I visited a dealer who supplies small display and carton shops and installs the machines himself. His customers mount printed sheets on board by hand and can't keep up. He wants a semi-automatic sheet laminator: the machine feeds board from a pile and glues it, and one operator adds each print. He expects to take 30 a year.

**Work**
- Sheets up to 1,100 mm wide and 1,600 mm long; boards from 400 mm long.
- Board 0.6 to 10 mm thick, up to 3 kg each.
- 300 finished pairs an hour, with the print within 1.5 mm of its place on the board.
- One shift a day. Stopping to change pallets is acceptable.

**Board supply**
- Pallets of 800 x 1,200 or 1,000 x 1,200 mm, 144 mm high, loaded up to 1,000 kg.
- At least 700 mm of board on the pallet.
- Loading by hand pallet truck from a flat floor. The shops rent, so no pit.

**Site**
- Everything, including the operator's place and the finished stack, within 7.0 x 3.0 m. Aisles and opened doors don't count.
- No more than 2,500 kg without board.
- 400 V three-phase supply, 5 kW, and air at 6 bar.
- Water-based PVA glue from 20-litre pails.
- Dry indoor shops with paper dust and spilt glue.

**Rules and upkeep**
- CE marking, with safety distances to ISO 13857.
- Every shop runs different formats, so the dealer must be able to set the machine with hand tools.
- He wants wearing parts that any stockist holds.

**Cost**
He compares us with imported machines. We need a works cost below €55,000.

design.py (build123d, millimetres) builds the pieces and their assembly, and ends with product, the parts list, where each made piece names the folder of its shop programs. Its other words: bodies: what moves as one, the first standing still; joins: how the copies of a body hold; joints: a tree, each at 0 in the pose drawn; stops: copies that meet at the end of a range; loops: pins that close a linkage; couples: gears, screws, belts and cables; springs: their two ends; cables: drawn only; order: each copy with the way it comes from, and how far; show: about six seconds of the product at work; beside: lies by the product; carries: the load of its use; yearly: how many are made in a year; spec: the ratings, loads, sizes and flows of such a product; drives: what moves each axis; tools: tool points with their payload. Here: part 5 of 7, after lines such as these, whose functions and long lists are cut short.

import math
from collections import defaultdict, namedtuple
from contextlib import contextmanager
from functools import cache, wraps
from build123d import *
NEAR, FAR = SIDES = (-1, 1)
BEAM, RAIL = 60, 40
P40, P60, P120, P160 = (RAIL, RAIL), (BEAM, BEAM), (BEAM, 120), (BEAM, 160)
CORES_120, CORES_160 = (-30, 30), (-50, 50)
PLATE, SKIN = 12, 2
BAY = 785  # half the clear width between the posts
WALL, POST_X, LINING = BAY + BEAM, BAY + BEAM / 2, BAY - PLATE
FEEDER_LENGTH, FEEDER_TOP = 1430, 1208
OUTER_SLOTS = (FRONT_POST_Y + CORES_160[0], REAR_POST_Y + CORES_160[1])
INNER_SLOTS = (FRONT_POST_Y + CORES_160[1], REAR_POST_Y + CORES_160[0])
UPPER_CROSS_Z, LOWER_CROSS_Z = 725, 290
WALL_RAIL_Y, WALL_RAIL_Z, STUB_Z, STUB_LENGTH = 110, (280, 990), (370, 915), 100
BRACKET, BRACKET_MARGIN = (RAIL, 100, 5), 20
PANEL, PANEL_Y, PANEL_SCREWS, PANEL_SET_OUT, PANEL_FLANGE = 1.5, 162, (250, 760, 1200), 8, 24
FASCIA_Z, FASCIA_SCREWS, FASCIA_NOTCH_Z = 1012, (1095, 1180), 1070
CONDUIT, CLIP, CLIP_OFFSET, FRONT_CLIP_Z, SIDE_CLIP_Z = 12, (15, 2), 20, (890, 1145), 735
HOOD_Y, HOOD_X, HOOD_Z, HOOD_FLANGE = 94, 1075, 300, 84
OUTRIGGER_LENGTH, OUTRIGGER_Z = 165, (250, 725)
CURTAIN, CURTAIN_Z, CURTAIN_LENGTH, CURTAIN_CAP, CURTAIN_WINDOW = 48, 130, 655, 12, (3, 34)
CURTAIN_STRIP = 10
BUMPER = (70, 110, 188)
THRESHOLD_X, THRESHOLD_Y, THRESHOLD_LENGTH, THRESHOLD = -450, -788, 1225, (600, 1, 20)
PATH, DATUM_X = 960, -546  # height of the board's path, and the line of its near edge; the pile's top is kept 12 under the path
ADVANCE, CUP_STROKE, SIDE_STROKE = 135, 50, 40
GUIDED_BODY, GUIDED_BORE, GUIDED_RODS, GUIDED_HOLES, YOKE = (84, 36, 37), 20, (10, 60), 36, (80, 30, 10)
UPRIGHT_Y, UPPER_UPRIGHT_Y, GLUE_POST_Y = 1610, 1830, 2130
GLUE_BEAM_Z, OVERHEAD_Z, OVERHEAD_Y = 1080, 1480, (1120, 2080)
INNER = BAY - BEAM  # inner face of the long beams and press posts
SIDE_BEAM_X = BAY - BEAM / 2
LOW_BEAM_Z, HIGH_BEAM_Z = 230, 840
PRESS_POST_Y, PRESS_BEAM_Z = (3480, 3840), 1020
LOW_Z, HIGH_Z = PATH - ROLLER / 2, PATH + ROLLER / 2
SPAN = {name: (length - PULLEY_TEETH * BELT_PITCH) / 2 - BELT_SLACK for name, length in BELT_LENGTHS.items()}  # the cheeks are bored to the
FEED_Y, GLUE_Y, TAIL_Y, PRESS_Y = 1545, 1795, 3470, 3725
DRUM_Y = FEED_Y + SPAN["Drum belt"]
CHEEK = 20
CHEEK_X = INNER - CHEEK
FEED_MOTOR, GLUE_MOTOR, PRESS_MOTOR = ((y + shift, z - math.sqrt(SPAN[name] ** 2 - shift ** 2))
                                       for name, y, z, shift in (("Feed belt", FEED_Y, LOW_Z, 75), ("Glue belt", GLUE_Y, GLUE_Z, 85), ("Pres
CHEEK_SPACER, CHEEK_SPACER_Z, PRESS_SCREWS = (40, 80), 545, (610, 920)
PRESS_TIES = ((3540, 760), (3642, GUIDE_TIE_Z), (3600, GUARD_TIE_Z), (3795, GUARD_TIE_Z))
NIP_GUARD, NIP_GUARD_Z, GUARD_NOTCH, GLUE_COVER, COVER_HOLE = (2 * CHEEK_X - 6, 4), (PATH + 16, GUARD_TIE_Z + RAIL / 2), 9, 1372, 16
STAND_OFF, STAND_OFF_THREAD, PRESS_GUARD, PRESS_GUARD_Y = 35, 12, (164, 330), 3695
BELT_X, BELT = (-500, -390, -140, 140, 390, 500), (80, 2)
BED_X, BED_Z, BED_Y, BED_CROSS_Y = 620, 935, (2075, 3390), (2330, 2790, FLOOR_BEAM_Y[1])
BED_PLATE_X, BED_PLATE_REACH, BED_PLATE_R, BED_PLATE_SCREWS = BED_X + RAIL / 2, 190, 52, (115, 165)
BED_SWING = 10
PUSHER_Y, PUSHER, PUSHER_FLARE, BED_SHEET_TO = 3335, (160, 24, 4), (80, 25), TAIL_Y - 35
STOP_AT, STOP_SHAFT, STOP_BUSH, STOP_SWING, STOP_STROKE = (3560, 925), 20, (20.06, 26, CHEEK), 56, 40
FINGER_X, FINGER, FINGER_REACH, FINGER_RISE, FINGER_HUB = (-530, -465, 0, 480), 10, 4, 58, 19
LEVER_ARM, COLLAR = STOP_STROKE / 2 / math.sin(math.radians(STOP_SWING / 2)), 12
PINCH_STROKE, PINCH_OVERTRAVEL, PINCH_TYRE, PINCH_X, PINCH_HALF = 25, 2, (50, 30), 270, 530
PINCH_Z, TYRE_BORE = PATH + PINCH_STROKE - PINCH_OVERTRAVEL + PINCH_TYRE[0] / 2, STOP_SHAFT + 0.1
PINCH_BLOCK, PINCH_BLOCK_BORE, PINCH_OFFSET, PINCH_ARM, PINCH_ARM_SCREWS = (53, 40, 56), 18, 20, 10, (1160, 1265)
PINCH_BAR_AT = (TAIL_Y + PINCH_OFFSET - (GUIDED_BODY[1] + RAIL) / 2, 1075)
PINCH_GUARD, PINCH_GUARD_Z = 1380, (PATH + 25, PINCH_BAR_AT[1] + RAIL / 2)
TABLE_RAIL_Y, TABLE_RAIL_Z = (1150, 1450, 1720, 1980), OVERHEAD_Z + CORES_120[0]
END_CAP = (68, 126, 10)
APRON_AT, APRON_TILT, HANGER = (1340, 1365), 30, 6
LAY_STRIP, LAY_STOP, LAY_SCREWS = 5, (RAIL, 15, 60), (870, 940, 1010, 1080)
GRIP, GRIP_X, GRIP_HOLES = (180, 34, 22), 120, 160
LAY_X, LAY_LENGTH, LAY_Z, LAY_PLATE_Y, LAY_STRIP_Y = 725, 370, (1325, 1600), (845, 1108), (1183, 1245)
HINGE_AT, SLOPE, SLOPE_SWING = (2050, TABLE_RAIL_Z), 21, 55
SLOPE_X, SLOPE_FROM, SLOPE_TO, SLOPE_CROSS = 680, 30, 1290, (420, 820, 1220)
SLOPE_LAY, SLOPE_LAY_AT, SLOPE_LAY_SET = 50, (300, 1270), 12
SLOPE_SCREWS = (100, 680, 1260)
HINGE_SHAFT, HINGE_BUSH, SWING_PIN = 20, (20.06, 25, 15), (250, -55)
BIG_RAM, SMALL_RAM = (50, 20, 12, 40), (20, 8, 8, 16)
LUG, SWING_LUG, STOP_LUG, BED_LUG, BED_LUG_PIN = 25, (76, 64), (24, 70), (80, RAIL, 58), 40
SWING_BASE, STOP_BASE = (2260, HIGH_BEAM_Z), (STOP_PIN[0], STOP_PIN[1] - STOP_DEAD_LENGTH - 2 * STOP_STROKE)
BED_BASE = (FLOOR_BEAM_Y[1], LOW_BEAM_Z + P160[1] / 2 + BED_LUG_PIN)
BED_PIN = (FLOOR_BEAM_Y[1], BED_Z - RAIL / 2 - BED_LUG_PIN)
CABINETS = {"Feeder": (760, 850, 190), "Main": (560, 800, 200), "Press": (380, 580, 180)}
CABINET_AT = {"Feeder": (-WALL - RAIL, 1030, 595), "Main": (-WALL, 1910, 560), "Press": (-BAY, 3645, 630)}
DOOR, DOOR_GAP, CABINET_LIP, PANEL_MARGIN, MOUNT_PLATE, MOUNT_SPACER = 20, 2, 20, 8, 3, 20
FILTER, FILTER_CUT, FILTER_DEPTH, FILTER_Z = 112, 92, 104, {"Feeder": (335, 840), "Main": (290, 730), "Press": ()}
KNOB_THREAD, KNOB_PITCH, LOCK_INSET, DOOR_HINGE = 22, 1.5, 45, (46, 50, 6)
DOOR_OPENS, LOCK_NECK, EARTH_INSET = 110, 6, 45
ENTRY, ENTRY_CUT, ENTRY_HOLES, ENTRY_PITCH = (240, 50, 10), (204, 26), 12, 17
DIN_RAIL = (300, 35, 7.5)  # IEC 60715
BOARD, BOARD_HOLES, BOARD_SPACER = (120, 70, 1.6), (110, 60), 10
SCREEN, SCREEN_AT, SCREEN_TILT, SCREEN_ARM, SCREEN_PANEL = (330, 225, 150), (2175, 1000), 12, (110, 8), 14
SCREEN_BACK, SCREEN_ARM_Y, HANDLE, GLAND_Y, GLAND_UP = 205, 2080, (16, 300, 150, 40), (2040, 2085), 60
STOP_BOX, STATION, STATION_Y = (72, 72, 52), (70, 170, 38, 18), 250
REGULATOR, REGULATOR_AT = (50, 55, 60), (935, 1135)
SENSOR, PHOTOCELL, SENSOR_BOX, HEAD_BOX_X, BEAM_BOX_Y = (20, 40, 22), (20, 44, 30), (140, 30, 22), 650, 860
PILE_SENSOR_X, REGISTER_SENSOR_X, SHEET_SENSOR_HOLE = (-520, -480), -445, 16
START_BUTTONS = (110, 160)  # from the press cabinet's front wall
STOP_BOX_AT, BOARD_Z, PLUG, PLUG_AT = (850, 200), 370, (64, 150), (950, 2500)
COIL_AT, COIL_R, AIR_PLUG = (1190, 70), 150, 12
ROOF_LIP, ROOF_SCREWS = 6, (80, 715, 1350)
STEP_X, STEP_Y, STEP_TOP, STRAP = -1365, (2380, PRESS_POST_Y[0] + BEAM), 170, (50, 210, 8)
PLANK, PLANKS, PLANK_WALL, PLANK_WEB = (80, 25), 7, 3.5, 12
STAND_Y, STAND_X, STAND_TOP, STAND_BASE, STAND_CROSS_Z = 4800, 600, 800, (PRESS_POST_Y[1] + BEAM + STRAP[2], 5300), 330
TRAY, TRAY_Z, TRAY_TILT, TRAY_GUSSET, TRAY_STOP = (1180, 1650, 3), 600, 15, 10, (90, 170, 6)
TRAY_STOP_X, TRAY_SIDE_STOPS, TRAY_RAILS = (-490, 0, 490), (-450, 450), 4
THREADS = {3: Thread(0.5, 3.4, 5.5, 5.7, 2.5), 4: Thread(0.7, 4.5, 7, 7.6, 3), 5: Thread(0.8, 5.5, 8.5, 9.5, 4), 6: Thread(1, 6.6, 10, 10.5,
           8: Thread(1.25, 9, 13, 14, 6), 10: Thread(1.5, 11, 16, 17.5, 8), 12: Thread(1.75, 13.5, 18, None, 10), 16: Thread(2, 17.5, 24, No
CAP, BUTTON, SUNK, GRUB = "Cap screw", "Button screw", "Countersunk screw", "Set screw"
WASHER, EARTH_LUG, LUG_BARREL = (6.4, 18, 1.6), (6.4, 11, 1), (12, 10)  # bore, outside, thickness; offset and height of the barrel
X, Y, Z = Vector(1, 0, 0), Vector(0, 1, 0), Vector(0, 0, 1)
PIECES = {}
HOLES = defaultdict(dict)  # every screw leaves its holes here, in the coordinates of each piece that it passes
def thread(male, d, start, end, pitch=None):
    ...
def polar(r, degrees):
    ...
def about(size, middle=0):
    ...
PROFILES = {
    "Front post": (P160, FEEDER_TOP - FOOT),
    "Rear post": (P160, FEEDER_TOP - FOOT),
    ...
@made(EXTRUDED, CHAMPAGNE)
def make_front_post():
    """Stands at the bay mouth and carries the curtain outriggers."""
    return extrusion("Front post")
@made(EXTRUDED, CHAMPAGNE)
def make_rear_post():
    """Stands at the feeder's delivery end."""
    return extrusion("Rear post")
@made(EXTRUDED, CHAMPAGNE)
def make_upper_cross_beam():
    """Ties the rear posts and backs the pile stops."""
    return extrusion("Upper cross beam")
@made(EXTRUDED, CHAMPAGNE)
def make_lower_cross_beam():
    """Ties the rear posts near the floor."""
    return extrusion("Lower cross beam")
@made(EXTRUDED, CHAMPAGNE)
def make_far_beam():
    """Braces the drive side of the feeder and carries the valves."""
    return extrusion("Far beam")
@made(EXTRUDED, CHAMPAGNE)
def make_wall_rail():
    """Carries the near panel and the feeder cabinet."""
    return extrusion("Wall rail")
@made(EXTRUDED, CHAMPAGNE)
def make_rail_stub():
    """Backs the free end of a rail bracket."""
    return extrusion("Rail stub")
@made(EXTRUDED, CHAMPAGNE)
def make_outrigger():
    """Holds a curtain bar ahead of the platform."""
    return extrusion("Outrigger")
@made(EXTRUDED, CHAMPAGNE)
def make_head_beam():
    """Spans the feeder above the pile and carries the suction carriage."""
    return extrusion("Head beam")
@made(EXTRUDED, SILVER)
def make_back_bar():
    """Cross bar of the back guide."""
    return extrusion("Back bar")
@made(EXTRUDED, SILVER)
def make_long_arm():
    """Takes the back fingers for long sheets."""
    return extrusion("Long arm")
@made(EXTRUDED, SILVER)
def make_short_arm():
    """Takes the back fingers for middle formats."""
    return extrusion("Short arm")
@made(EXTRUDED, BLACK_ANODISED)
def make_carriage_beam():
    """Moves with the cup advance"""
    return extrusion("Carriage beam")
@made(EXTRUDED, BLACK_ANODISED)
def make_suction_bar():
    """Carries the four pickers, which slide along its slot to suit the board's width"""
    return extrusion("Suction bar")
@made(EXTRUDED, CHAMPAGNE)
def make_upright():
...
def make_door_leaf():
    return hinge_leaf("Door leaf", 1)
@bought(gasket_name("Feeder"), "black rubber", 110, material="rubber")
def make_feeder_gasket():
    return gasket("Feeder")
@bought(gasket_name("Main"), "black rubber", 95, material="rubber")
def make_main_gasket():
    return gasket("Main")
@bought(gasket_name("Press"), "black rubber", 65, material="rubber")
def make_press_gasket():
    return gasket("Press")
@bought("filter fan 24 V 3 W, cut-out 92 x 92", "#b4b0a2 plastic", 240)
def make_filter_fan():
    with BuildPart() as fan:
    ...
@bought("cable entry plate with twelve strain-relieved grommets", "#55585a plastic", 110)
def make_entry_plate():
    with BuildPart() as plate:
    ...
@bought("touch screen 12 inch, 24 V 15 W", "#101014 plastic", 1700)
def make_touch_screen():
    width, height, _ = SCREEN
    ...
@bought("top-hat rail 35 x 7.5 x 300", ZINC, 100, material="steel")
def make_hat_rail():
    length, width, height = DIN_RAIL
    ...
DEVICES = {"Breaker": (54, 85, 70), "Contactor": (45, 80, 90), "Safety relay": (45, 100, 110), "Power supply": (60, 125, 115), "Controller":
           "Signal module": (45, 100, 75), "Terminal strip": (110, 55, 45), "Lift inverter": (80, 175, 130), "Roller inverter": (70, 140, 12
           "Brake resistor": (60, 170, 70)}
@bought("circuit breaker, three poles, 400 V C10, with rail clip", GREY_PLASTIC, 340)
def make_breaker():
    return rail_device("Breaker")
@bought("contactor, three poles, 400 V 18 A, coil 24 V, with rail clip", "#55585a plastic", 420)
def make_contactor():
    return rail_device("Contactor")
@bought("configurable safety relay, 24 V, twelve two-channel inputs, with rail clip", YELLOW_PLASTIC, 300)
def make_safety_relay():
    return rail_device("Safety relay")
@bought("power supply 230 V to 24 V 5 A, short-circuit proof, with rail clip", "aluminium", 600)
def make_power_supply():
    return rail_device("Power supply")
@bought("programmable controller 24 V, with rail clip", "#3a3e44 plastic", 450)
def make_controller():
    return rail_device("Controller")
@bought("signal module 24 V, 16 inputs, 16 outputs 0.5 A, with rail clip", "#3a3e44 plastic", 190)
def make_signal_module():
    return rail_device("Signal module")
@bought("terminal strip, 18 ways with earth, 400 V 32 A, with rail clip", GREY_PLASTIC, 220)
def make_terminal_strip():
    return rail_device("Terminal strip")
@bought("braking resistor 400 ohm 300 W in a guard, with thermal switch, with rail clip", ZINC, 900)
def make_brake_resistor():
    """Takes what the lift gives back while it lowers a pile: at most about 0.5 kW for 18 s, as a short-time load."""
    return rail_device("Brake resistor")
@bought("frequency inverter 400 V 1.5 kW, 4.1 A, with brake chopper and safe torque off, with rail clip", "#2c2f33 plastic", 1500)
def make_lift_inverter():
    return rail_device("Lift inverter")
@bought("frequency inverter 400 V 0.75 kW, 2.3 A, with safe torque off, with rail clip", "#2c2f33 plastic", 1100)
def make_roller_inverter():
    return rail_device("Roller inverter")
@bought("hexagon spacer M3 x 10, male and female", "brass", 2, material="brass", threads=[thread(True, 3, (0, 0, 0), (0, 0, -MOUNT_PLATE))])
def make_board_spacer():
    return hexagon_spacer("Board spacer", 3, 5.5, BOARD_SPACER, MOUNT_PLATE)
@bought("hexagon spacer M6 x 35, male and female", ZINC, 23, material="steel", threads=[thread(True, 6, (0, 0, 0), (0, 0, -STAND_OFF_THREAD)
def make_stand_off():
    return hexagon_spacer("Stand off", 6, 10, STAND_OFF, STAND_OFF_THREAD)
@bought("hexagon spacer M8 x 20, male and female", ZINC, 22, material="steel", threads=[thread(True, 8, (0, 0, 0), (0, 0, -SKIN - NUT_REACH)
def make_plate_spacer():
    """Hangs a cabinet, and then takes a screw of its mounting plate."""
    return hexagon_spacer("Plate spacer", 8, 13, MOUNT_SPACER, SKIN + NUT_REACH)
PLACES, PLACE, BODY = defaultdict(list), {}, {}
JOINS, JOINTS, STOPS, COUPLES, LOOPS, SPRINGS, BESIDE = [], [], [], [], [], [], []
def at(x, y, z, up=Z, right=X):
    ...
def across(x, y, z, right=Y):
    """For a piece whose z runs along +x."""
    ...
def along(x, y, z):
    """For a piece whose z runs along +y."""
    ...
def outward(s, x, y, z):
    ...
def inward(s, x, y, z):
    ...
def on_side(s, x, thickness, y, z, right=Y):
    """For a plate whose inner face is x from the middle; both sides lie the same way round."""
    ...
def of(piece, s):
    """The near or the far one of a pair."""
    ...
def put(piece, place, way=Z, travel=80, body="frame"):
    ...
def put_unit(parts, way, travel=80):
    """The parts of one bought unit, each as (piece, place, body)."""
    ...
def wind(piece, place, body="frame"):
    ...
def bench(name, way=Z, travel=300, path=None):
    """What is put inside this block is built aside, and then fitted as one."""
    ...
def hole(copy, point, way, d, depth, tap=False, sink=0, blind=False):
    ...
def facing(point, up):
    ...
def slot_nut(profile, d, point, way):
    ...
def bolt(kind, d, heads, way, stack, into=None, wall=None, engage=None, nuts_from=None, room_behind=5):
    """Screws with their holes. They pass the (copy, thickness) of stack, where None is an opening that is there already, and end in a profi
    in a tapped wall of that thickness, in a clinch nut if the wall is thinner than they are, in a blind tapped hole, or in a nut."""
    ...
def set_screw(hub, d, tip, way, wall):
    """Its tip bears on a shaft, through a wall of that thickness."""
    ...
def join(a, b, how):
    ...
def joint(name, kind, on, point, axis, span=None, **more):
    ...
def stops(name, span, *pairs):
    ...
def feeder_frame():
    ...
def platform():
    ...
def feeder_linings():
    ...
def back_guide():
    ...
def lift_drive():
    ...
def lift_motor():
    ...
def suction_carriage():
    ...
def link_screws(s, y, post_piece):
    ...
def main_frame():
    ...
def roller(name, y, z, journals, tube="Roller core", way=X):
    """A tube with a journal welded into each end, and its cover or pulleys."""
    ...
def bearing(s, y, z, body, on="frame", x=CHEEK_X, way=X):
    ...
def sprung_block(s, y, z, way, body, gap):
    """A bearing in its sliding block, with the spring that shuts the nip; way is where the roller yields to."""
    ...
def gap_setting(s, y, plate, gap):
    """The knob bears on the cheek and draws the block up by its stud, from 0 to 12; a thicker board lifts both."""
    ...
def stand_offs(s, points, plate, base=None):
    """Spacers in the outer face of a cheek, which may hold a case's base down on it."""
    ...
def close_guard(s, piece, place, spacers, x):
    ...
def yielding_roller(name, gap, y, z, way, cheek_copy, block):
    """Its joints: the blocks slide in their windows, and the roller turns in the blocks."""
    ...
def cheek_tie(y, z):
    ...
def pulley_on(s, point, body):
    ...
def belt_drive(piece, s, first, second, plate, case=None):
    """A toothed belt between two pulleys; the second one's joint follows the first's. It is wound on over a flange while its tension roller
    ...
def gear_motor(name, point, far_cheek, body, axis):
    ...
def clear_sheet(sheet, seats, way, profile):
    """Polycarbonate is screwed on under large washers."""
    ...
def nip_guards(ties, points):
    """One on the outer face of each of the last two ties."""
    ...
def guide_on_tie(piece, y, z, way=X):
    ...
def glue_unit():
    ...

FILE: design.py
def ram_pin(name, s, face, point, into, wall=None):
    size = RAMS[name].size
    hole(into, (s * face, *point), s * X, size[2] - 2, wall or PIN_THREAD[size] + 3, True, blind=not wall)
    put("Large pin" if size == BIG_RAM else "Small pin", facing((s * face, *point), -s * X), -s * X, 60, BODY[into])


def hang_ram(name, s, face, target, wall=None):
    """A cylinder beside the face at s * face, pinned by its rod to the link that it swings."""
    size, low, high, _, travel = RAMS[name]
    x, way = s * (face - size[3] / 2), Vector(0, high[0] - low[0], high[1] - low[1]).normalized()
    tag = f"{name.lower()} cylinder {len(PLACES[f'{name} barrel']) + 1}"
    pair = put_unit([(f"{name} barrel", at(x, *low, way), tag), (f"{name} rod", at(x, *high, way), f"{tag} rod")], -way, 80)
    ram_pin(name, s, face, high, target, wall)
    joint(tag, "hinge", "frame", (x, *low), X)
    joint(f"{tag} rod", "slide", tag, (x, *low), way, sorted((0, travel)))
    stops(f"{tag} rod", sorted((0, travel)), pair[::-1], pair[::-1])
    LOOPS.append({"between": [f"{tag} rod", BODY[target]], "at": [x, *high], "axis": [1, 0, 0]})


def press_unit():
    y, z = STOP_AT
    with bench("press", Z, 700):
        cheeks = [put("Near press cheek", on_side(NEAR, CHEEK_X, CHEEK, PRESS_Y, PATH))]
        join(put("Stop bush", on_side(NEAR, CHEEK_X, CHEEK, y, z), X), cheeks[0], "press")
        low = STOP_BASE[1] + 10 - STOP_LUG[1] / 2
        lug = put("Stop lug", across(-CHEEK_X, STOP_BASE[0], low), X)
        bolt(CAP, 6, [(LUG - CHEEK_X, STOP_BASE[0], h) for h in (low - 25, low - 2)], -X, [(lug, LUG)], cheeks[0], CHEEK)
        with bench("front stops", X):
            put("Stop shaft", across(1 - INNER, y, z), body="front stops")
            lever_x = LUG - CHEEK_X - FINGER
            hubs = [*(("Stop finger", x - FINGER / 2, FINGER) for x in sorted(FINGER_X, key=abs)), ("Stop lever", lever_x, FINGER),
                    ("Shaft collar", 0.2 - CHEEK_X, COLLAR), ("Shaft collar", CHEEK_X - 0.2 - COLLAR, COLLAR)]
            for piece, x, thickness in hubs:
                arm = Vector(0, *polar(1, STOP_SWING / 2 * (piece == "Stop lever")))
                hub = put(piece, across(x, y, z, arm), math.copysign(1, x) * X, INNER + 20, "front stops")
                set_screw(hub, 6, Vector(x + thickness / 2, y, z) - arm * STOP_SHAFT / 2, arm, FINGER_HUB - STOP_SHAFT / 2)
            hang_ram("Stop", NEAR, CHEEK_X - LUG, "Stop lever-1", FINGER)
        ram_pin("Stop", NEAR, CHEEK_X - LUG, STOP_BASE, lug)
        with bench("board photocell", X):
            ties, (u, top) = [cheek_tie(*PRESS_TIES[0])], (PRESS_TIES[0][0], PRESS_TIES[0][1] + RAIL / 2)
            cell = put("Photocell", at(REGISTER_SENSOR_X, u, top, Z, Y))
            bolt(CAP, 6, [(REGISTER_SENSOR_X, u, top + PHOTOCELL[2])], -Z, [(cell, PHOTOCELL[2])], ties[0])
        ties += [guide_on_tie("Press bridge", *PRESS_TIES[1], Z), *(cheek_tie(*point) for point in PRESS_TIES[2:])]
        rings = [(bearing(NEAR, PRESS_Y, LOW_Z, "press rollers")[1], sprung_block(NEAR, PRESS_Y, HIGH_Z, 1, "upper press roller", "press gap"))]
        journals = [roller("press rollers", PRESS_Y, LOW_Z, ("Idle", "Drive")), roller("upper press roller", PRESS_Y, HIGH_Z, ("Idle", "Idle"))]
        rings.append((bearing(FAR, PRESS_Y, LOW_Z, "press rollers")[1], sprung_block(FAR, PRESS_Y, HIGH_Z, 1, "upper press roller", "press gap")))
        cheeks.append(put("Far press cheek", on_side(FAR, CHEEK_X, CHEEK, PRESS_Y, PATH), X, 120))
        join(put("Stop bush", on_side(FAR, CHEEK_X, CHEEK, y, z), X), cheeks[1], "press")
        for k, (s, plate, inners) in enumerate(zip(SIDES, cheeks, rings)):
            for inner, ends in zip(inners, journals):
                join(inner, ends[k], "press")
            for tie, point in zip(ties, PRESS_TIES):
                bolt(SUNK, 8, [(s * INNER, *point)], -s * X, [(plate, CHEEK)], tie)
            gap_setting(s, PRESS_Y, plate, "press gap")
        nip_guards(ties, PRESS_TIES)
        cover = put("Press cover", at(0, 0, NIP_GUARD_Z[1]), Y, 300)
        for tie, (u, _) in zip(ties[-2:], PRESS_TIES[-2:]):
            bolt(BUTTON, 6, [(x, u, NIP_GUARD_Z[1] + SKIN) for x in about(GLUE_COVER - 200)], -Z, [(cover, SKIN)], tie)
        gear_motor("Roller", PRESS_MOTOR, cheeks[1], "press motor", -X)
        belt_drive("Press belt", FAR, pulley_on(FAR, (PRESS_Y, LOW_Z), "press rollers"), pulley_on(FAR, PRESS_MOTOR, "press motor"), cheeks[1])
        middle, face = LOW_Z - SPAN["Press belt"] / 2, INNER + STAND_OFF + PANEL
        close_guard(FAR, "Press guard", inward(FAR, face, PRESS_GUARD_Y, middle), stand_offs(FAR, [(PRESS_Y, h) for h in about(60, middle)], cheeks[1]), face)
    for s, plate in zip(SIDES, cheeks):
        for piece, middle, core in zip(("Press front post", "Press rear post"), PRESS_POST_Y, CORES_120[::-1]):
            bolt(CAP, 8, [(s * CHEEK_X, middle + core, h) for h in PRESS_SCREWS], s * X, [(plate, CHEEK)], of(piece, s))
    joint("press rollers", "hinge", "frame", (0, PRESS_Y, LOW_Z), -X)
    yielding_roller("upper press roller", "press gap", PRESS_Y, HIGH_Z, 1, cheeks[0], "Bearing block-5")
    COUPLES.append({"follows": "upper press roller", "drive": "press rollers", "between": ["Roller cover-5", "Roller cover-4"], "friction": True})
    joint("front stops", "hinge", "frame", (0, y, z), -X, (0, STOP_SWING))


def belt_table():
    body, top = "belt table swing", BED_Z + RAIL / 2
    y, x = BED_PIN[0], BIG_RAM[3] / 2 + BED_LUG[0] / 2

    def lug_on(beam, z, way, on):
        lug = put("Bed lug", at(x, y, z, way), way, body=on)
        bolt(CAP, 8, [(x + u, y, z + way.Z * BED_LUG[2]) for u in (2, 26)], -way, [(lug, BED_LUG[2])], beam)
        return lug

    base = lug_on("Floor beam-2", LOW_BEAM_Z + P160[1] / 2, Z, "frame")
    with bench("belt table", Z, 800):
        rails = [put("Bed rail", along(-BED_X, BED_Y[0], BED_Z), body=body)]
        crossing = [put("Bed cross rail", across(RAIL / 2 - BED_X, u, BED_Z), body=body) for u in BED_CROSS_Y]
        rails.append(put("Bed rail", along(BED_X, BED_Y[0], BED_Z), body=body))
        for s, rail in zip(SIDES, rails):
            for cross, u in zip(crossing, BED_CROSS_Y):
                bolt(BUTTON, 8, [(s * BED_PLATE_X, u, BED_Z)], -s * X, [(rail, RAIL)], cross)
        hang_ram("Bed", FAR, BIG_RAM[3] / 2, lug_on(crossing[-1], BED_Z - RAIL / 2, -Z, body))
        sheet = put("Bed sheet", at(0, BED_Y[0], top), body=body)
        for s, rail in zip(SIDES, rails):
            bolt(BUTTON, 6, [(s * BED_X, u, top + SKIN) for u in (BED_Y[0] + 25, sum(BED_Y) / 2, PUSHER_Y - GUIDED_BODY[0])], -Z, [(sheet, SKIN)], rail)
        z, face = top + SKIN + GUIDED_BODY[1] / 2, DATUM_X - SIDE_STROKE - PUSHER[2]
        place = across(face - YOKE[2] - YOKE_GAP, PUSHER_Y, z)
        cylinder_body, yoke = put_unit([("Side cylinder", place, body), ("Side yoke", place, "side register")], Z)
        bolt(CAP, 6, [(-BED_X, u, z + GUIDED_BODY[1] / 2) for u in about(GUIDED_HOLES, PUSHER_Y)], -Z, [(cylinder_body, GUIDED_BODY[1]), (sheet, SKIN)], rails[0])
        pusher = put("Side pusher", at(face, PUSHER_Y, top + SKIN + 0.5 + PUSHER[1], -Z, Y), X, body="side register")
        bolt(SUNK, 4, [(face + PUSHER[2], u, z) for u in about(GUIDED_HOLES, PUSHER_Y)], -X, [(pusher, PUSHER[2])], yoke, YOKE[2])
        ends = roller("tail drum", TAIL_Y, LOW_Z, ("Tail", "Tail"), "Drum core", Y)
        for s, rail, end, piece in zip(SIDES, rails, ends, ("Near tail plate", "Far tail plate")):
            _, inner = bearing(s, TAIL_Y, LOW_Z, "tail drum", body, BED_PLATE_X, s * X)
            plate = put(piece, on_side(s, BED_PLATE_X, CHEEK, TAIL_Y, LOW_Z), s * X, body=body)
            join(inner, end, "press")
            bolt(BUTTON, 8, [(s * (BED_PLATE_X + CHEEK), TAIL_Y - u, BED_Z) for u in BED_PLATE_SCREWS], -s * X, [(plate, CHEEK)], rail)
    for s, rail in zip(SIDES, rails):
        bolt(BUTTON, 8, [(s * (BED_PLATE_X + CHEEK), DRUM_Y + u, BED_Z) for u in BED_PLATE_SCREWS], -s * X, [(of("Pivot plate", s), CHEEK)], rail)
    belts = [wind("Sheet belt", across(u, DRUM_Y, LOW_Z), body) for u in BELT_X]
    joint(body, "hinge", "frame", (0, DRUM_Y, LOW_Z), X, (0, BED_SWING), after={"table swing": SLOPE_SWING})
    joint("tail drum", "hinge", body, (0, TAIL_Y, LOW_Z), -X)
    for k, band in enumerate(belts, 1):
        COUPLES.append({"follows": "tail drum", "drive": "sheet belts", "between": [f"Belt pulley-{k}", f"Belt pulley-{len(belts) + k}"], "belt": band})
    joint("side register", "slide", body, (face, PUSHER_Y, z), X, (0, SIDE_STROKE))
    stops("side register", (0, SIDE_STROKE), *[(yoke, cylinder_body)] * 2)
    ram_pin("Bed", FAR, BIG_RAM[3] / 2, BED_BASE, base)


def upper_frame():
    half = P120[1] / 2
    for s in SIDES:
        x, upright = s * POST_X, of("Upright", s)
        with bench(f"glue beam {s}"):
            beam = put("Glue beam", along(x, UPRIGHT_Y + P160[1] / 2, GLUE_BEAM_Z))
            upper = put("Upper upright", at(x, UPPER_UPRIGHT_Y, GLUE_BEAM_Z + half))
            bolt(CAP, 12, [(x, UPPER_UPRIGHT_Y + c, GLUE_BEAM_Z - half) for c in CORES_160], Z, [(beam, P120[1])], upper)
        bolt(CAP, 12, [(x, UPRIGHT_Y - P160[1] / 2, GLUE_BEAM_Z + c) for c in CORES_120], Y, [(upright, P160[1])], beam, engage=20)
        bolt(CAP, 12, [(x, GLUE_POST_Y + c, GLUE_BEAM_Z + half) for c in CORES_120], -Z, [(beam, P120[1])], of("Glue post", s))
        overhead = put("Overhead beam", along(x, OVERHEAD_Y[0], OVERHEAD_Z))
        for into, y in ((upright, UPRIGHT_Y), (upper, UPPER_UPRIGHT_Y)):
            bolt(SUNK, 12, [(x, y + c, OVERHEAD_Z + half) for c in CORES_160], -Z, [(overhead, P120[1])], into)
        cap = put("End cap", at(s * (BAY + END_CAP[0] / 2), OVERHEAD_Y[0], OVERHEAD_Z, -Y, s * X), -Y)
        bolt(SUNK, 12, [(x, OVERHEAD_Y[0] - END_CAP[2], OVERHEAD_Z + c) for c in CORES_120], Y, [(cap, END_CAP[2])], overhead, engage=15)
        x = s * SIDE_BEAM_X
        beam = put("Press beam", along(x, PRESS_POST_Y[0] - half, PRESS_BEAM_Z))
        for piece, y in zip(("Press front post", "Press rear post"), PRESS_POST_Y):
            bolt(CAP, 12, [(x, y + c, PRESS_BEAM_Z + half) for c in CORES_120], -Z, [(beam, P120[1])], of(piece, s))


def overhead_table():
    y, z = APRON_AT
    lean = Vector(0, *polar(1, APRON_TILT))
    with bench("apron", -Y, 600):
        apron = put("Apron", across(HANGER - BAY, y, z, lean))
        for s in SIDES:
            hanger = put("Apron hanger", on_side(s, BAY - HANGER, HANGER, y, z), s * X)
            bolt(CAP, 12, [Vector(s * BAY, y, z) + X.cross(lean) * c for c in CORES_120], -s * X, [(hanger, HANGER)], apron)
    for s in SIDES:
        bolt(BUTTON, 8, [(s * (BAY - HANGER), u, TABLE_RAIL_Z) for u in about(70, y)], s * X, [(of("Apron hanger", s), HANGER)], of("Overhead beam", s))
    strip = put("Lay strip", across(BAY - LAY_STRIP, LAY_STRIP_Y[0], TABLE_RAIL_Z), Z, 300)
    bolt(BUTTON, 8, [(BAY - LAY_STRIP, sum(LAY_STRIP_Y) / 2, OVERHEAD_Z + c) for c in CORES_120], X, [(strip, LAY_STRIP)], "Overhead beam-2")
    rails = [put("Table rail", across(-BAY, u, TABLE_RAIL_Z)) for u in TABLE_RAIL_Y]
    for s in SIDES:
        for rail, u in zip(rails, TABLE_RAIL_Y):
            bolt(CAP, 12, [(s * WALL, u, TABLE_RAIL_Z)], -s * X, [(of("Overhead beam", s), BEAM)], rail, engage=20)
    front, top = TABLE_RAIL_Y[0] - BEAM / 2, TABLE_RAIL_Z + BEAM / 2
    lay = put("Lay bar", along(LAY_X, front - LAY_LENGTH, TABLE_RAIL_Z), -Y)
    bolt(CAP, 8, [(LAY_X, front + BEAM, TABLE_RAIL_Z)], -Y, [(rails[0], BEAM)], lay)
    plate = put("Lay plate", across(LAY_X + RAIL / 2, LAY_PLATE_Y[0], TABLE_RAIL_Z), X, 30)
    bolt(BUTTON, 8, [(LAY_X - RAIL / 2, u, TABLE_RAIL_Z) for u in LAY_SCREWS], X, [(lay, RAIL), (plate, MOUNT_PLATE)], engage=10, nuts_from=Z * 200)
    grip = put("Table grip", at(GRIP_X, TABLE_RAIL_Y[0], top - BEAM, Y), -Y)
    bolt(CAP, 6, [(x, TABLE_RAIL_Y[0], top - BEAM - GRIP_FOOT) for x in about(GRIP_HOLES, GRIP_X)], Z, [(grip, GRIP_FOOT)], rails[0])
    knob = Vector(LAY_X, front - LAY_LENGTH + 40, TABLE_RAIL_Z + RAIL / 2)
    slot_nut(lay, 8, knob, -Z)
    hole(put("Lay stop", along(LAY_X, knob.Y - LAY_STOP[2] / 2, knob.Z + LAY_STOP[1] / 2)), knob, Z, THREADS[8].clearance, LAY_STOP[1])
    put("Star knob", facing(knob + Z * LAY_STOP[1], Z), Z, 30)
    sheet = put("Table sheet", at(0, front, top))
    for rail, u in zip(rails, TABLE_RAIL_Y):
        bolt(BUTTON, 6, [(x, u, top + SKIN) for x in about(1300)], -Z, [(sheet, SKIN)], rail)


SLOPE_DOWN = Vector(0, *polar(1, -SLOPE))


def on_slope(x, s, n=0):
    """s down the slope from the hinge, and n above the middle of its rails."""
    return Vector(x, *HINGE_AT) + SLOPE_DOWN * s + X.cross(SLOPE_DOWN) * n


def pinch_unit(rails):
    """With the belts at rest and both sheets squared at the fingers and the side datum, the roller comes down and clamps them together on the tail drum.
    Only then do the fingers dip and the belts start, so the pair reaches the press as one"""
    body, outer, (y, z) = "table swing", SLOPE_X + RAIL / 2, PINCH_BAR_AT
    middle, seat, width = TAIL_Y + PINCH_OFFSET, PINCH_Z + PINCH_BLOCK[1] - PINCH_BLOCK_BORE, PINCH_BLOCK[2]
    with bench("pinch unit"):
        cross = put("Pinch bar", across(-outer, y, z), body=body)
        units = []
        for s in SIDES:
            place = at(s * PINCH_X, middle, seat + YOKE[2] + YOKE_GAP, -Z)
            units.append(put_unit([("Pinch cylinder", place, body), ("Pinch yoke", place, "pinch")], Y))
            bolt(CAP, 6, [(x, middle + GUIDED_BODY[1] / 2, z) for x in about(GUIDED_HOLES, s * PINCH_X)], -Y, [(units[-1][0], GUIDED_BODY[1])], cross)
        with bench("pinch roller", -Z, 60):
            shaft = put("Pinch shaft", across(-PINCH_HALF, TAIL_Y, PINCH_Z), body="pinch roller")
            parts = [(x, "Pinch tyre", PINCH_TYRE[1]) for x in BELT_X]
            parts += [(s * x, piece, length) for s in SIDES for x, piece, length in ((PINCH_X, "Pinch block", width), (PINCH_X + (width + COLLAR) / 2 + 0.2, "Shaft collar", COLLAR))]
            for x, piece, length in sorted(parts, key=lambda part: abs(part[0])):
                copy = put(piece, across(x - length / 2, TAIL_Y, PINCH_Z), math.copysign(1, x) * X, PINCH_HALF, "pinch" if piece == "Pinch block" else "pinch roller")
                if piece == "Pinch tyre":
                    join(copy, shaft, "glue")
                elif piece == "Shaft collar":
                    set_screw(copy, 6, (x, TAIL_Y - STOP_SHAFT / 2, PINCH_Z), Y, FINGER_HUB - STOP_SHAFT / 2)
        for s, (_, yoke) in zip(SIDES, units):
            bolt(SUNK, 6, [(x, middle, seat - PINCH_BLOCK[1]) for x in about(GUIDED_HOLES, s * PINCH_X)], Z, [(of("Pinch block", s), PINCH_BLOCK[1])], yoke, YOKE[2])
        guard = put("Pinch guard", at(0, y - RAIL / 2, z, -Y), -Y, body=body)
        clear_sheet(guard, [(x, y - RAIL / 2 - NIP_GUARD[1], z) for x in (*about(PINCH_GUARD - 80), *about(PINCH_GUARD / 3))], Y, cross)
        for s in SIDES:
            arm = put("Pinch arm", on_side(s, outer, PINCH_ARM, *HINGE_AT, SLOPE_DOWN), s * X, body=body)
            bolt(BUTTON, 8, [(s * (outer + PINCH_ARM), y, z)], -s * X, [(arm, PINCH_ARM)], cross)
    for s, rail in zip(SIDES, rails):
        bolt(BUTTON, 8, [on_slope(s * (outer + PINCH_ARM), u) for u in PINCH_ARM_SCREWS], -s * X, [(of("Pinch arm", s), PINCH_ARM)], rail)
    joint("pinch", "slide", body, (0, middle, seat), Z, (-PINCH_STROKE, 0))
    stops("pinch", (-PINCH_STROKE, 0), *[units[0][::-1]] * 2)
    joint("pinch roller", "hinge", "pinch", (0, TAIL_Y, PINCH_Z), X)


def sloping_table():
    body, down, normal = "table swing", SLOPE_DOWN, X.cross(SLOPE_DOWN)
    outer = SLOPE_X + RAIL / 2
    for s in SIDES:
        y, z = SWING_BASE[0], HIGH_BEAM_Z + CORES_120[0]
        lug = put("Swing lug", inward(s, INNER, y, z + SWING_LUG[1] / 2 - 14), Z, 200)
        bolt(CAP, 8, [(s * (INNER - LUG), u, z) for u in about(48, y)], s * X, [(lug, LUG)], of("High beam", s))
    with bench("sloping table", Z, 800):
        rails = [put("Slope rail", at(*on_slope(-SLOPE_X, SLOPE_FROM), down), body=body)]
        crossing = [put("Slope cross rail", across(*on_slope(RAIL / 2 - SLOPE_X, u), down), normal, body=body) for u in SLOPE_CROSS]
        rails.append(put("Slope rail", at(*on_slope(SLOPE_X, SLOPE_FROM), down), X, body=body))
        sheet = put("Slope sheet", at(*on_slope(0, 0, RAIL / 2), normal), normal, body=body)
        for s, rail in zip(SIDES, rails):
            for cross, u in zip(crossing[:-1], SLOPE_CROSS):
                bolt(BUTTON, 8, [on_slope(s * outer, u)], -s * X, [(rail, RAIL)], cross)
            bolt(BUTTON, 6, [on_slope(s * SLOPE_X, u, RAIL / 2 + SKIN) for u in SLOPE_SCREWS], -normal, [(sheet, SKIN)], rail)
            plate = put("Swing plate", on_side(s, outer, PLATE, *HINGE_AT, down), s * X, body=body)
            join(put("Hinge bush", outward(s, outer, *HINGE_AT), s * X, 30, body), plate, "press")
            bolt(CAP, 8, [on_slope(s * (outer + PLATE), u) for u in (70, SWING_PIN[0] + 30)], -s * X, [(plate, PLATE)], rail)
            hang_ram("Swing", s, outer, plate, PLATE)
        pinch_unit(rails)
        for s, rail in zip(SIDES, rails):
            bolt(BUTTON, 8, [on_slope(s * outer, SLOPE_CROSS[-1])], -s * X, [(rail, RAIL)], crossing[-1])
        face = SLOPE_CROSS[-1] + RAIL / 2
        cell = put("Photocell", at(*on_slope(REGISTER_SENSOR_X, face), down, normal), -normal, body=body)
        bolt(CAP, 6, [on_slope(REGISTER_SENSOR_X, face + PHOTOCELL[2])], -down, [(cell, PHOTOCELL[2])], crossing[-1])
        put("Slope lay", at(*on_slope(DATUM_X, 0, RAIL / 2 + SKIN), normal), normal, body=body)
        for cross, u in zip(crossing[::2], SLOPE_CROSS[::2]):
            seat = on_slope(DATUM_X - SLOPE_LAY / 2, u, RAIL / 2)
            slot_nut(cross, 8, seat, -normal)
            hole(sheet, seat, normal, THREADS[8].clearance, SKIN)
            put("Star knob", facing(seat + normal * (SKIN + PLATE), normal), normal, 30, body)
        shaft = put("Hinge shaft", across(-BAY, *HINGE_AT), X, 2 * BAY)
        for s in SIDES:
            put("Hinge spacer", outward(s, BAY - HINGE_SPACER[2], *HINGE_AT), s * X, 100)
    joint(body, "hinge", "frame", (0, *HINGE_AT), X, (0, SLOPE_SWING))
    for s in SIDES:
        bolt(CAP, 8, [(s * WALL, *HINGE_AT)], -s * X, [(of("Overhead beam", s), BEAM)], shaft)
        ram_pin("Swing", s, outer, SWING_BASE, of("Swing lug", s), LUG)


# ---------------------------------------------------------------- Covers, guards and electrics

def panel_operator(piece, block, panel, point, way, right=X, t=SKIN):
    """A 22 mm operator or fitting in a hole of the panel, held by the block or nut behind it."""
    hole(panel, point, -way, KNOB_THREAD + 0.5, t)
    put(piece, at(*point, way, right), way, 40)
    put(block, at(*(Vector(point) - way * t), way, right), -way, 40)

def feeder_covers():
    for s in SIDES:
        x, front = s * POST_X, -OUTRIGGER_LENGTH - CURTAIN_STRIP
        strip = put("Curtain strip", at(x, -OUTRIGGER_LENGTH, CURTAIN_Z, -Y), -Y)
        for k, z in enumerate(OUTRIGGER_Z, 2 + s):
            bolt(SUNK, 12, [(x, front, z + c) for c in CORES_120], Y, [(strip, CURTAIN_STRIP)], f"Outrigger-{k}", engage=20)
        if s == NEAR:
            bumper = put("Bumper", across(x - BUMPER[0] / 2, -OUTRIGGER_LENGTH, 0), -X)
            bolt(SUNK, 8, [(x, front, CURTAIN_Z + 30)], Y, [(strip, CURTAIN_STRIP)], bumper, engage=20)
        y = front - CURTAIN / 2
        housing, *_ = put_unit([("Curtain sender" if s == NEAR else "Curtain receiver", at(x, y, CURTAIN_Z)),
                                ("Curtain window", at(x - s * (CURTAIN - CURTAIN_WINDOW[0]) / 2, y, CURTAIN_Z)),
                                ("Curtain cap", at(x, y, CURTAIN_Z + CURTAIN_LENGTH - CURTAIN_CAP))], -Y)
        bolt(CAP, 6, [(x, -OUTRIGGER_LENGTH, z) for z in about(200, sum(OUTRIGGER_Z) / 2)], -Y, [(strip, CURTAIN_STRIP)], housing)
    x, t, brackets = -WALL - RAIL / 2, BRACKET[2], []
    with bench("near wall", -X):
        panel = put("Wall panel", along(-WALL - PANEL_SET_OUT, PANEL_Y, WALL_RAIL_Z[1] - RAIL / 2))
        rails = [put("Wall rail", along(x, WALL_RAIL_Y, z), -X) for z in WALL_RAIL_Z]
        for end, piece, rail, *heights in zip(SIDES, ("Lower bracket", "Upper bracket"), rails, WALL_RAIL_Z, STUB_Z):
            bolt(BUTTON, 6, [(x, u, heights[0] - end * (RAIL / 2 + PANEL)) for u in PANEL_SCREWS], end * Z, [(panel, PANEL)], rail)
            stub = put("Rail stub", along(x, WALL_RAIL_Y, heights[1]), -X)
            brackets.append(put(piece, at(-WALL, WALL_RAIL_Y, heights[0], Z, -X), -Y))
            for into, z in zip((rail, stub), heights):
                bolt(BUTTON, 8, [(x, WALL_RAIL_Y - t, z)], Y, [(brackets[-1], t)], into)
    for bracket, rail, *heights in zip(brackets, rails, WALL_RAIL_Z, STUB_Z):
        bolt(BUTTON, 8, [(-WALL - t, OUTER_SLOTS[0], z) for z in heights], X, [(bracket, t)], "Front post-1")
        bolt(SUNK, 8, [(-WALL - RAIL, INNER_SLOTS[1], heights[0])], X, [(rail, RAIL)], "Rear post-1")
    for seat, out, aside in (((-WALL, OUTER_SLOTS[0], SIDE_CLIP_Z), -X, -Y), *(((-POST_X, 0, z), -Y, -X) for z in FRONT_CLIP_Z)):
        clip = put("Conduit clip", at(*seat, out, aside), out, 30)
        bolt(BUTTON, 6, [Vector(seat) + out * CLIP[1]], -out, [(clip, CLIP[1])], "Front post-1")
    fascia = put("Fascia", across(-WALL - SKIN, 0, FASCIA_Z), -X)
    for piece, u in zip(("Front post", "Rear post"), OUTER_SLOTS):
        bolt(BUTTON, 8, [(-WALL - SKIN, u, z) for z in FASCIA_SCREWS], X, [(fascia, SKIN)], of(piece, NEAR))
    with bench("drive hood", X):
        hood = put("Drive hood", at(WALL, 0, HOOD_Z))
        x, z = REGULATOR_AT
        bolt(CAP, 5, [(u, HOOD_Y + SKIN, z) for u in about(30, x)], -Y, [(hood, SKIN)], put("Regulator", at(x, HOOD_Y, z, -Y), -Y))
    for piece, u in zip(("Front post", "Rear post"), OUTER_SLOTS):
        bolt(BUTTON, 8, [(WALL + SKIN, u, z) for z in (HOOD_Z + 60, FEEDER_TOP - 60)], -X, [(hood, SKIN)], of(piece, FAR))
    top = FEEDER_TOP + SKIN
    for s, piece in zip(SIDES, ("Near roof", "Far roof")):
        with bench(piece.lower()):
            roof = put(piece, at(s * LINING, 0, FEEDER_TOP))
            if s == NEAR:
                x, y, height, apart = -POST_X + 3, STATION_Y, sum(STATION[2:]), 120
                box, _ = put_unit([("Station base", at(x, y, top)), ("Station lid", at(x, y, top + height))], Z)
            else:
                (x, y), height, apart = STOP_BOX_AT, STOP_BOX[2], 44
                box = put("Stop box", at(x, y, top + height))
            bolt(BUTTON, 5, [(x, u, FEEDER_TOP) for u in about(apart, y)], Z, [(roof, SKIN)], box)
            put("Stop button", at(x, y, top + height), Z, 30)
        bolt(BUTTON, 6, [(s * (LINING + PLATE / 2), u, top) for u in ROOF_SCREWS], -Z, [(roof, SKIN)], of("Top plate", s))


def feeder():
    """The feeder is built whole, pushed up under the overhead table and linked to the main frame."""
    with bench("feeder", -Y, 800):
        for stage in (feeder_frame, platform, feeder_linings, back_guide, lift_drive, suction_carriage, lift_motor, feeder_covers):
            stage()
    for s in SIDES:
        link_screws(s, OUTER_SLOTS[1], "Rear post")


# The height of each rail in a cabinet, and what is clipped on it from the bay's side on
RAIL_ROWS = {"Feeder": {820: ("Lift inverter", "Roller inverter", "Roller inverter", "Brake resistor"), 560: ("Contactor", "Signal module", "Terminal strip")},
             "Main": {840: ("Breaker",) * 3, 660: ("Contactor", "Contactor", "Safety relay", "Power supply"),
                      480: ("Controller", "Signal module", "Signal module"), 330: ("Terminal strip", "Terminal strip")},
             "Press": {700: ("Roller inverter", "Terminal strip")}}
# The spacers that hang each cabinet: y, z, and the profile that takes them
CABINET_SCREWS = {"Feeder": [(y, z, f"Wall rail-{k}") for k, z in enumerate(WALL_RAIL_Z, 1) for y in (700, 1260)],
                  "Main": [(y, z, into) for z in (240, 900) for y, into in ((UPRIGHT_Y + CORES_160[1], "Upright-1"), (GLUE_POST_Y + CORES_120[1], "Glue post-1"))],
                  "Press": [(y, z, into) for z in (400, 860) for y, into in ((PRESS_POST_Y[0] + CORES_120[1], "Press front post-1"), (PRESS_POST_Y[1] + CORES_120[0], "Press rear post-1"))]}
PLATE_FACE = SKIN + MOUNT_SPACER + MOUNT_PLATE


def switchgear(unit):
    back, y, z = CABINET_AT[unit]
    face = back - PLATE_FACE
    with bench(f"{unit.lower()} switchgear", -X):
        plate = put(f"{unit} mounting plate", at(face + MOUNT_PLATE, y, z, -X, -Y))
        for height, devices in RAIL_ROWS[unit].items():
            rail = put("Hat rail", at(face, y, height, -X, -Y), -X)
            bolt(BUTTON, 4, [(face - 1, u, height) for u in about(DIN_RAIL[0] - 40, y)], X, [(rail, 1)], plate, MOUNT_PLATE)
            u = y - DIN_RAIL[0] / 2 + 5
            for device in devices:
                join(put(device, at(face, u + DEVICES[device][0] / 2, height, -X, -Y), Y, DIN_RAIL[0] + 20), rail, "clamp")
                u += DEVICES[device][0] + 4
        if unit == "Feeder":
            corners = [(u, h) for u in about(BOARD_HOLES[0], y) for h in about(BOARD_HOLES[1], BOARD_Z)]
            spacers = [put("Board spacer", at(face, u, h, -X, -Y), -X, 10) for u, h in corners]
            put("Valve board", at(face - BOARD_SPACER, y, BOARD_Z, -X, -Y), -X)
            for spacer, (u, h) in zip(spacers, corners):
                hole(plate, (face, u, h), X, 3, MOUNT_PLATE, True)
                bolt(CAP, 3, [(face - BOARD_SPACER - BOARD[2], u, h)], X, [(None, BOARD[2])], spacer, engage=4)
    return plate


def earth_studs(unit):
    """In the floor of the box and of the door, on the hinges' side; the coat is masked round them."""
    (width, height, total), (back, y, z) = CABINETS[unit], CABINET_AT[unit]
    return [Vector(x, y + width / 2 - EARTH_INSET, z - height / 2) for x in (back - cabinet_depth(unit) / 2, back - total + DOOR / 2 + 1)]


EARTH_LUGS = {}


def earth_lug(name, point, way, body="frame"):
    """Its barrel lies toward the bay's mouth; gives its place in a screw's stack."""
    EARTH_LUGS[name] = put("Earth lug", at(*point, way, -Y), way, 15, body)
    return None, EARTH_LUG[2]


# Where each frame is bonded to its cabinet: the lug's seat, the screw's way and its profile
FRAME_EARTHS = {"Feeder": ((-WALL - RAIL / 2, 1230, WALL_RAIL_Z[0] - RAIL / 2), Z, "Wall rail-1"), "Main": ((-BAY, 2000, LOW_BEAM_Z + CORES_160[0]), X, "Low beam-1")}


def fit_cabinet(unit):
    (width, height, total), (back, y, z) = CABINETS[unit], CABINET_AT[unit]
    near, far, bottom, front = y - width / 2, y + width / 2, z - height / 2, back - total
    middle = back - cabinet_depth(unit) / 2
    with bench(f"{unit.lower()} cabinet", -X):
        box = put(f"{unit} cabinet", at(back, y, z, -X, -Y))
        entry = put("Entry plate", at(middle, y, bottom, -Z, Y), -Z)
        bolt(BUTTON, 5, [(middle, u, bottom + SKIN) for u in about(ENTRY[0] - 16, y)], -Z, [(box, SKIN), (entry, ENTRY[2])], nuts_from=-X * total)
    spacers = {}
    for u, h, into in CABINET_SCREWS[unit]:
        hole(box, (back, u, h), -X, THREADS[8].clearance, SKIN)
        slot_nut(into, 8, (back, u, h), X)
        spacers[u, h] = put("Plate spacer", at(back - SKIN, u, h, -X, -Y), -X, total)
    plate = switchgear(unit)
    for point, spacer in spacers.items():
        bolt(CAP, 8, [(back - PLATE_FACE, *point)], X, [(plate, MOUNT_PLATE)], spacer, engage=8)
    for h in FILTER_Z[unit]:
        x = back - FILTER_DEPTH
        fan = put("Filter fan", at(x, near, h, -Y), -Y, 40)
        bolt(BUTTON, 4, [(x + s * (FILTER / 2 - 5), near - 6, h + s * (FILTER / 2 - 5)) for s in SIDES], Y, [(fan, 6)], box, SKIN)
    if unit == "Feeder":
        panel_operator("Reset button", "Contact block", box, (back - 95, near, z + height / 2 - 62), -Y)
    elif unit == "Main":
        panel_operator("Isolator handle", "Isolator", box, (back - FILTER_DEPTH, near, z + height / 2 - 80), -Y)
    else:
        panel_operator("Stop button", "Contact block", box, (back - 70, near + 50, z + height / 2), Z)
        for u in START_BUTTONS:
            panel_operator("Start button", "Contact block", box, (back - 70, near + u, z + height / 2), Z)
    box_stud, door_stud = earth_studs(unit)
    outside = [earth_lug(f"{unit} underside", box_stud, -Z)] if unit in FRAME_EARTHS else []
    stack = [*outside, (box, SKIN), earth_lug(f"{unit} box", box_stud + Z * SKIN, Z)]
    bolt(BUTTON, 5, [box_stud - Z * EARTH_LUG[2] * len(outside)], Z, stack, nuts_from=-X * total)
    join(put(f"{unit} gasket", at(back - cabinet_depth(unit), y, z, -X, -Y), -X, 30), box, "glue")
    body, lock = f"{unit.lower()} door", f"{unit.lower()} lock"
    with bench(body, path=[[0, CABINET_LIP - 4, 0], [-100, 0, 0]]):
        leaf = put(f"{unit} door", across(front, y, z), body=body)
        bolt(BUTTON, 5, [door_stud], Z, [(leaf, SKIN), earth_lug(f"{unit} door", door_stud + Z * SKIN, Z, body)], nuts_from=X * 50)
        keyhole = Vector(front, near + LOCK_INSET, z - height / 6)
        hole(leaf, keyhole, X, KNOB_THREAD + 0.5, SKIN)
        place = at(*(keyhole + X * SKIN), -X, -Y)
        lock_parts = put_unit([("Lock barrel", place, body), ("Lock cam", place, lock)], X, 30)
        put("Lock bezel", at(*keyhole, -X, -Y), -X, 20, body)
    x = front + DOOR + DOOR_GAP / 2
    for h in about(0.7 * height, z):
        place = at(x, far, h, Y, -X)
        leaves = put_unit([("Door leaf", place, body), ("Box leaf", place)], Y, 30)
        for u, hinge, into in zip((x - 10, x + 16), leaves, (leaf, box)):
            bolt(BUTTON, 4, [(u, far + DOOR_HINGE[2], h)], -Y, [(hinge, DOOR_HINGE[2])], into, SKIN)
    joint(body, "hinge", "frame", (x, far + DOOR_HINGE[2], z), -Z, (0, DOOR_OPENS), after={lock: 90})
    stops(body, (DOOR_OPENS,), leaves)
    joint(lock, "hinge", body, keyhole, X, (0, 90), holds_by=lock_parts)


SCREEN_OUT = Vector(-math.cos(math.radians(SCREEN_TILT)), 0, math.sin(math.radians(SCREEN_TILT)))
SCREEN_UP = Y.cross(SCREEN_OUT)


def on_arm(out, y, up):
    return Vector(-WALL, y, SCREEN_AT[1]) + SCREEN_OUT * out + SCREEN_UP * up


def screen():
    (width, height, depth), (arm_width, t), y = SCREEN, SCREEN_ARM, SCREEN_AT[0]
    with bench("screen", -X):
        arm = put("Screen arm", at(-WALL, SCREEN_ARM_Y, SCREEN_AT[1], Y, -X))
        housing = put("Screen housing", at(*on_arm(SCREEN_BACK, y, t + height / 2), SCREEN_OUT, -Y), SCREEN_UP)
        heads = [on_arm(SCREEN_BACK + out, SCREEN_ARM_Y + u, 0) for out, u in ((30, 30), (80, arm_width - 30))]
        bolt(CAP, 5, heads, SCREEN_UP, [(arm, t), (housing, SKIN)], nuts_from=SCREEN_OUT * 2 * depth)
        d, apart, reach, _ = HANDLE
        start = SCREEN_BACK + depth + 45 - reach
        handle = put("Screen handle", at(*on_arm(start, y, t - d / 2), SCREEN_UP, Y), -SCREEN_UP)
        bolt(CAP, 5, [on_arm(start + 25, u, t - d) for u in about(apart, y)], SCREEN_UP, [(handle, d), (housing, SKIN)], nuts_from=SCREEN_OUT * 2 * depth)
        for u in GLAND_Y:
            panel_operator("Cable gland", "Gland nut", housing, on_arm(SCREEN_BACK, u, GLAND_UP), -SCREEN_OUT, Y)
        panel_operator("Stop button", "Contact block", housing, on_arm(SCREEN_BACK + 35, y - width / 2 + 50, t + height), SCREEN_UP, Y)
        panel = put("Touch screen", at(*on_arm(SCREEN_BACK + depth, y, t + height / 2), SCREEN_OUT, -Y), SCREEN_OUT)
        for s in SIDES:
            bolt(BUTTON, 4, [on_arm(SCREEN_BACK + depth - 20, y + s * width / 2, up) for up in about(140, t + height / 2)], -s * Y, [(housing, SKIN)], panel)
    bolt(CAP, 8, [(-WALL - t, u, GLUE_BEAM_Z + CORES_120[0]) for u in about(arm_width - 40, SCREEN_ARM_Y + arm_width / 2)], X, [(arm, t)], "Glue beam-1")


# ---------------------------------------------------------------- Step and stacking tray

def strap(end, way, profile):
    """A strap on the end of a profile, which looks along way; gives what docks it to the frame."""
    copy = put("Strap", at(*end, way, Z.cross(way)), way)
    bolt(SUNK, 12, [end + way * STRAP[2]], -way, [(copy, STRAP[2])], profile)
    return CAP, 8, [Vector(end.X, end.Y, LOW_BEAM_Z + CORES_160[1])], way, [(copy, STRAP[2])]


def operator_step():
    length, under = PROFILES["Step rail"][1], STEP_TOP - PLANK[1]
    ends = (STEP_Y[0] + BEAM / 2, STEP_Y[1] - BEAM / 2)
    with bench("step", -X, 600):
        rails = []
        for y in ends:
            rails.append(put("Step rail", across(STEP_X, y, under - BEAM / 2)))
            for x in (STEP_X + BEAM / 2, STEP_X + BEAM / 2 + (PLANKS - 2) * PLANK[0]):
                bolt(CAP, 12, [(x, y, under)], -Z, [(rails[-1], BEAM)], put("Step leg", at(x, y, 0), -Z), engage=20)
        for k in range(PLANKS):
            x = STEP_X + BEAM / 2 + (k + 0.25) * PLANK[0]
            plank = put("Step plank", at(x, STEP_Y[1], under, -Y))
            for rail, y in zip(rails, ends):
                bolt(SUNK, 6, [(x, y, STEP_TOP)], -Z, [(plank, PLANK[1])], rail)
        docks = [strap(Vector(STEP_X + length, y, under - BEAM / 2), X, rail) for rail, y in zip(rails, ends)]
    for dock, into in zip(docks, ("Low beam-1", "Press front post-1")):
        bolt(*dock, into)
    BESIDE.append(put("Threshold", across(THRESHOLD_X, THRESHOLD_Y, 0), -Y))


def stacking_tray():
    """With its two strap screws out, the stand is pulled away and turned; it is drawn docked"""
    down = Vector(0, *polar(1, -TRAY_TILT))
    normal = X.cross(down)

    def on_tray(x, s, n=0):
        return Vector(x, STAND_Y, TRAY_Z) + down * s + normal * n

    half, reach, face = TRAY[0] / 2, TRAY[1] / 2, STAND_X - TRAY_GUSSET
    with bench("stacking tray", Y):
        docks = []
        beam = put("Stand beam", across(-STAND_X, STAND_Y + CORES_160[1], STAND_CROSS_Z))
        for s in SIDES:
            leg = put("Stand post", at(s * (STAND_X + BEAM / 2), STAND_Y, 0), s * X)
            bolt(CAP, 12, [(s * (STAND_X + BEAM), STAND_Y + CORES_160[1], STAND_CROSS_Z + c) for c in CORES_160], -s * X, [(leg, BEAM)], beam)
            skid = put("Stand base", along(s * (STAND_X - BEAM / 2), STAND_BASE[0], P160[1] / 2), -s * X)
            bolt(CAP, 8, [(s * (STAND_X - BEAM), STAND_Y + c, P160[1] / 2 + c) for c in CORES_160], s * X, [(skid, BEAM)], leg)
            docks.append(strap(Vector(s * (STAND_X - BEAM / 2), STAND_BASE[0], P160[1] / 2 + CORES_160[1]), -Y, skid))
        with bench("tray"):
            rails = [put("Tray rail", at(*on_tray(RAIL / 2 - half, -reach), down))]
            stations = [(TRAY[1] - RAIL) * (k / (TRAY_RAILS - 1) - 0.5) for k in range(TRAY_RAILS)]
            ends = [put("Tray cross rail", across(*on_tray(RAIL - half, u), down), normal) for u in stations]
            rails.append(put("Tray rail", at(*on_tray(half - RAIL / 2, -reach), down), X))
            sheet = put("Tray sheet", at(*on_tray(0, 0, RAIL / 2), normal), normal)
            for s, rail in zip(SIDES, rails):
                for end, u in zip(ends, stations):
                    bolt(BUTTON, 8, [on_tray(s * half, u)], -s * X, [(rail, RAIL)], end)
                bolt(BUTTON, 6, [on_tray(s * (half - RAIL / 2), u, RAIL / 2 + TRAY[2]) for u in about(TRAY[1] - 200)], -normal, [(sheet, TRAY[2])], rail)
                gusset = put("Tray gusset", on_side(s, face, TRAY_GUSSET, STAND_Y, TRAY_Z, down), s * X)
                bolt(BUTTON, 8, [on_tray(s * STAND_X, u) for u in about(340)], -s * X, [(gusset, TRAY_GUSSET)], rail)
                for station in TRAY_SIDE_STOPS:
                    stop = put("Tray stop", at(*on_tray(s * half, station), s * X, normal.cross(s * X)), s * X)
                    bolt(BUTTON, 8, [on_tray(s * (half + TRAY_STOP[2]), u) for u in about(50, station)], -s * X, [(stop, TRAY_STOP[2])], rail)
            for x in TRAY_STOP_X:
                stop = put("Tray stop", at(*on_tray(x, reach), down, -X), down)
                bolt(BUTTON, 8, [on_tray(u, reach + TRAY_STOP[2]) for u in about(50, x)], -down, [(stop, TRAY_STOP[2])], ends[-1])
        for s in SIDES:
            bolt(CAP, 8, [(s * face, STAND_Y + c, TRAY_Z - 90) for c in CORES_160], s * X, [(of("Tray gusset", s), TRAY_GUSSET)], of("Stand post", s))
    for dock in docks:
        bolt(*dock, "Floor beam-3")


for stage in (main_frame, glue_unit, press_unit, belt_table, upper_frame, sloping_table, overhead_table, feeder):
    stage()
for name, (seat, way, profile) in FRAME_EARTHS.items():
    bolt(BUTTON, 6, [Vector(seat) - way * EARTH_LUG[2]], way, [earth_lug(f"{name} frame", seat, -way)], profile)
for name in CABINETS:
    fit_cabinet(name)
screen()
operator_step()
stacking_tray()
put("Mains plug", along(*PLUG_AT, PLUG[0] / 2))
put("Air plug", at(COIL_AT[0], COIL_AT[1] + COIL_R / 2, AIR_PLUG, -X, Y))

# Bought parts carry the threads that the hole series gave them
for name, entry in PIECES.items():
    tapped = [thread(False, bore.d, bore.at, Vector(bore.at) + Vector(bore.way) * bore.depth) for bore in HOLES[name].values() if bore.tap]
    if tapped and "bought" in entry:
        entry["threads"] = entry.get("threads", []) + tapped



# Rails
#   400 V 3N, 5 kW: mains plug, isolator, Contactor-2 and Contactor-3 in series (18 A), then
#     Breaker-1 (10 A) to the feeder cabinet's three inverters, and Breaker-2 (10 A) to the press inverter
#   24 V 5 A, limited to what its 0.5 mm2 cores bear: isolator, Breaker-3, power supply; for controller, modules, safety relay, screen, sensors, valves and fans
#   Air 6 bar, 500 l/min: regulator, dump valve, valve terminal
# Loads, their drivers and their cables
#   Lift motor 2.6 A and its brake: Lift inverter-1 (4.1 A) with Brake resistor-1, and Contactor-1; 7 x 1.5 mm2
#   Feed motor 1.5 A, glue and press motors 1.9 A: Roller inverter-1, -2 and -3 (2.3 A); 4 x 1.5 mm2 each
#   Twelve valve coils 1 W: Signal module-1 through the valve board; the dump valve: the safety relay; 16 x 0.5 mm2
#   Limit sensors: Sensor box-2, pile switch, carriage reed switches and level probe: Sensor box-1; both to the feeder terminal strip and Signal module-1
#   Four stop buttons, the curtain and the guard switch: two channels through the terminal strips to the safety relay, which the blue
#     button resets; a trip opens both contactors, takes the inverters' torque off, sets the brake and vents the air
#   The limit sensors and the pile switch reach the safety relay in two channels too. Overtravel and the pile switch take the lift's torque off
#     and set its brake; under the halt at foot height, the lift goes down only while the station's button is held
#   The tables move only while both start buttons are held, with the rollers' torque off; the belt table only once the sloping table's reed switch reports it up
#   Screen: controller; fans: the terminal strip of their cabinet
#   Earth: from the plug to each terminal strip, and from there to a lug on a stud in the box, on to the door and to the frames;

CABLES = []
GREY_CABLE, BLACK_CABLE, EARTH_WIRE, BLUE_HOSE, CLEAR_HOSE = "#77797c rubber", "black rubber", "#7fb530 rubber", "#1f5fc4 rubber", "#e4e2d6 rubber"
BEND, LANE = 3.5, 11  # radius in diameters; pitch of cables that run side by side
LOW_RUN, CROSS_RUN_Y, CROSS_RUN_Z = 70, FEEDER_LENGTH + 4, LOWER_CROSS_Z - P160[1] / 2 - 6
FAR_RUN_X, HOSE_RUN_Z, BEAM_RUN_Z = WALL + 30, HOOD_Z - 25, LOW_BEAM_Z + P160[1] / 2 + 4
LOOP_Z = 1245


def cable(d, finish, *legs):
    """Each leg is a body and the corners that are tied to it; from one leg to the next the cable hangs in a slack loop."""
    through = []
    for body, *corners in legs:
        points = [Vector(p) for p in corners]
        runs = [b - a for a, b in zip(points, points[1:])]
        ways = [run.normalized() for run in runs]
        marks = [(points[0], ways[0])]
        for k, corner in enumerate(points[1:-1]):
            back = BEND * d * math.tan(math.radians(ways[k].get_angle(ways[k + 1])) / 2)
            marks += [(corner - ways[k] * back, ways[k]), (corner + ways[k + 1] * back, ways[k + 1])] * (back > 0.1)
        through += [[body, [round(v, 1) for v in p], [round(v, 3) for v in way]] for p, way in (*marks, (points[-1], ways[-1]))]
    CABLES.append({"d": d, "finish": finish, "through": through})


def lay(d, finish, *corners):
    cable(d, finish, ("frame", *corners))


def moves(start, *steps):
    """Corners from a point on; each step sets one or more coordinates."""
    points = [Vector(start)]
    for change in steps:
        points.append(Vector(*(change.get(axis, value) for axis, value in zip("xyz", points[-1]))))
    return points


def to(**coordinates):
    return coordinates


def on(copy, x, y, z):
    return (PLACE[copy] * Pos(x, y, z)).position
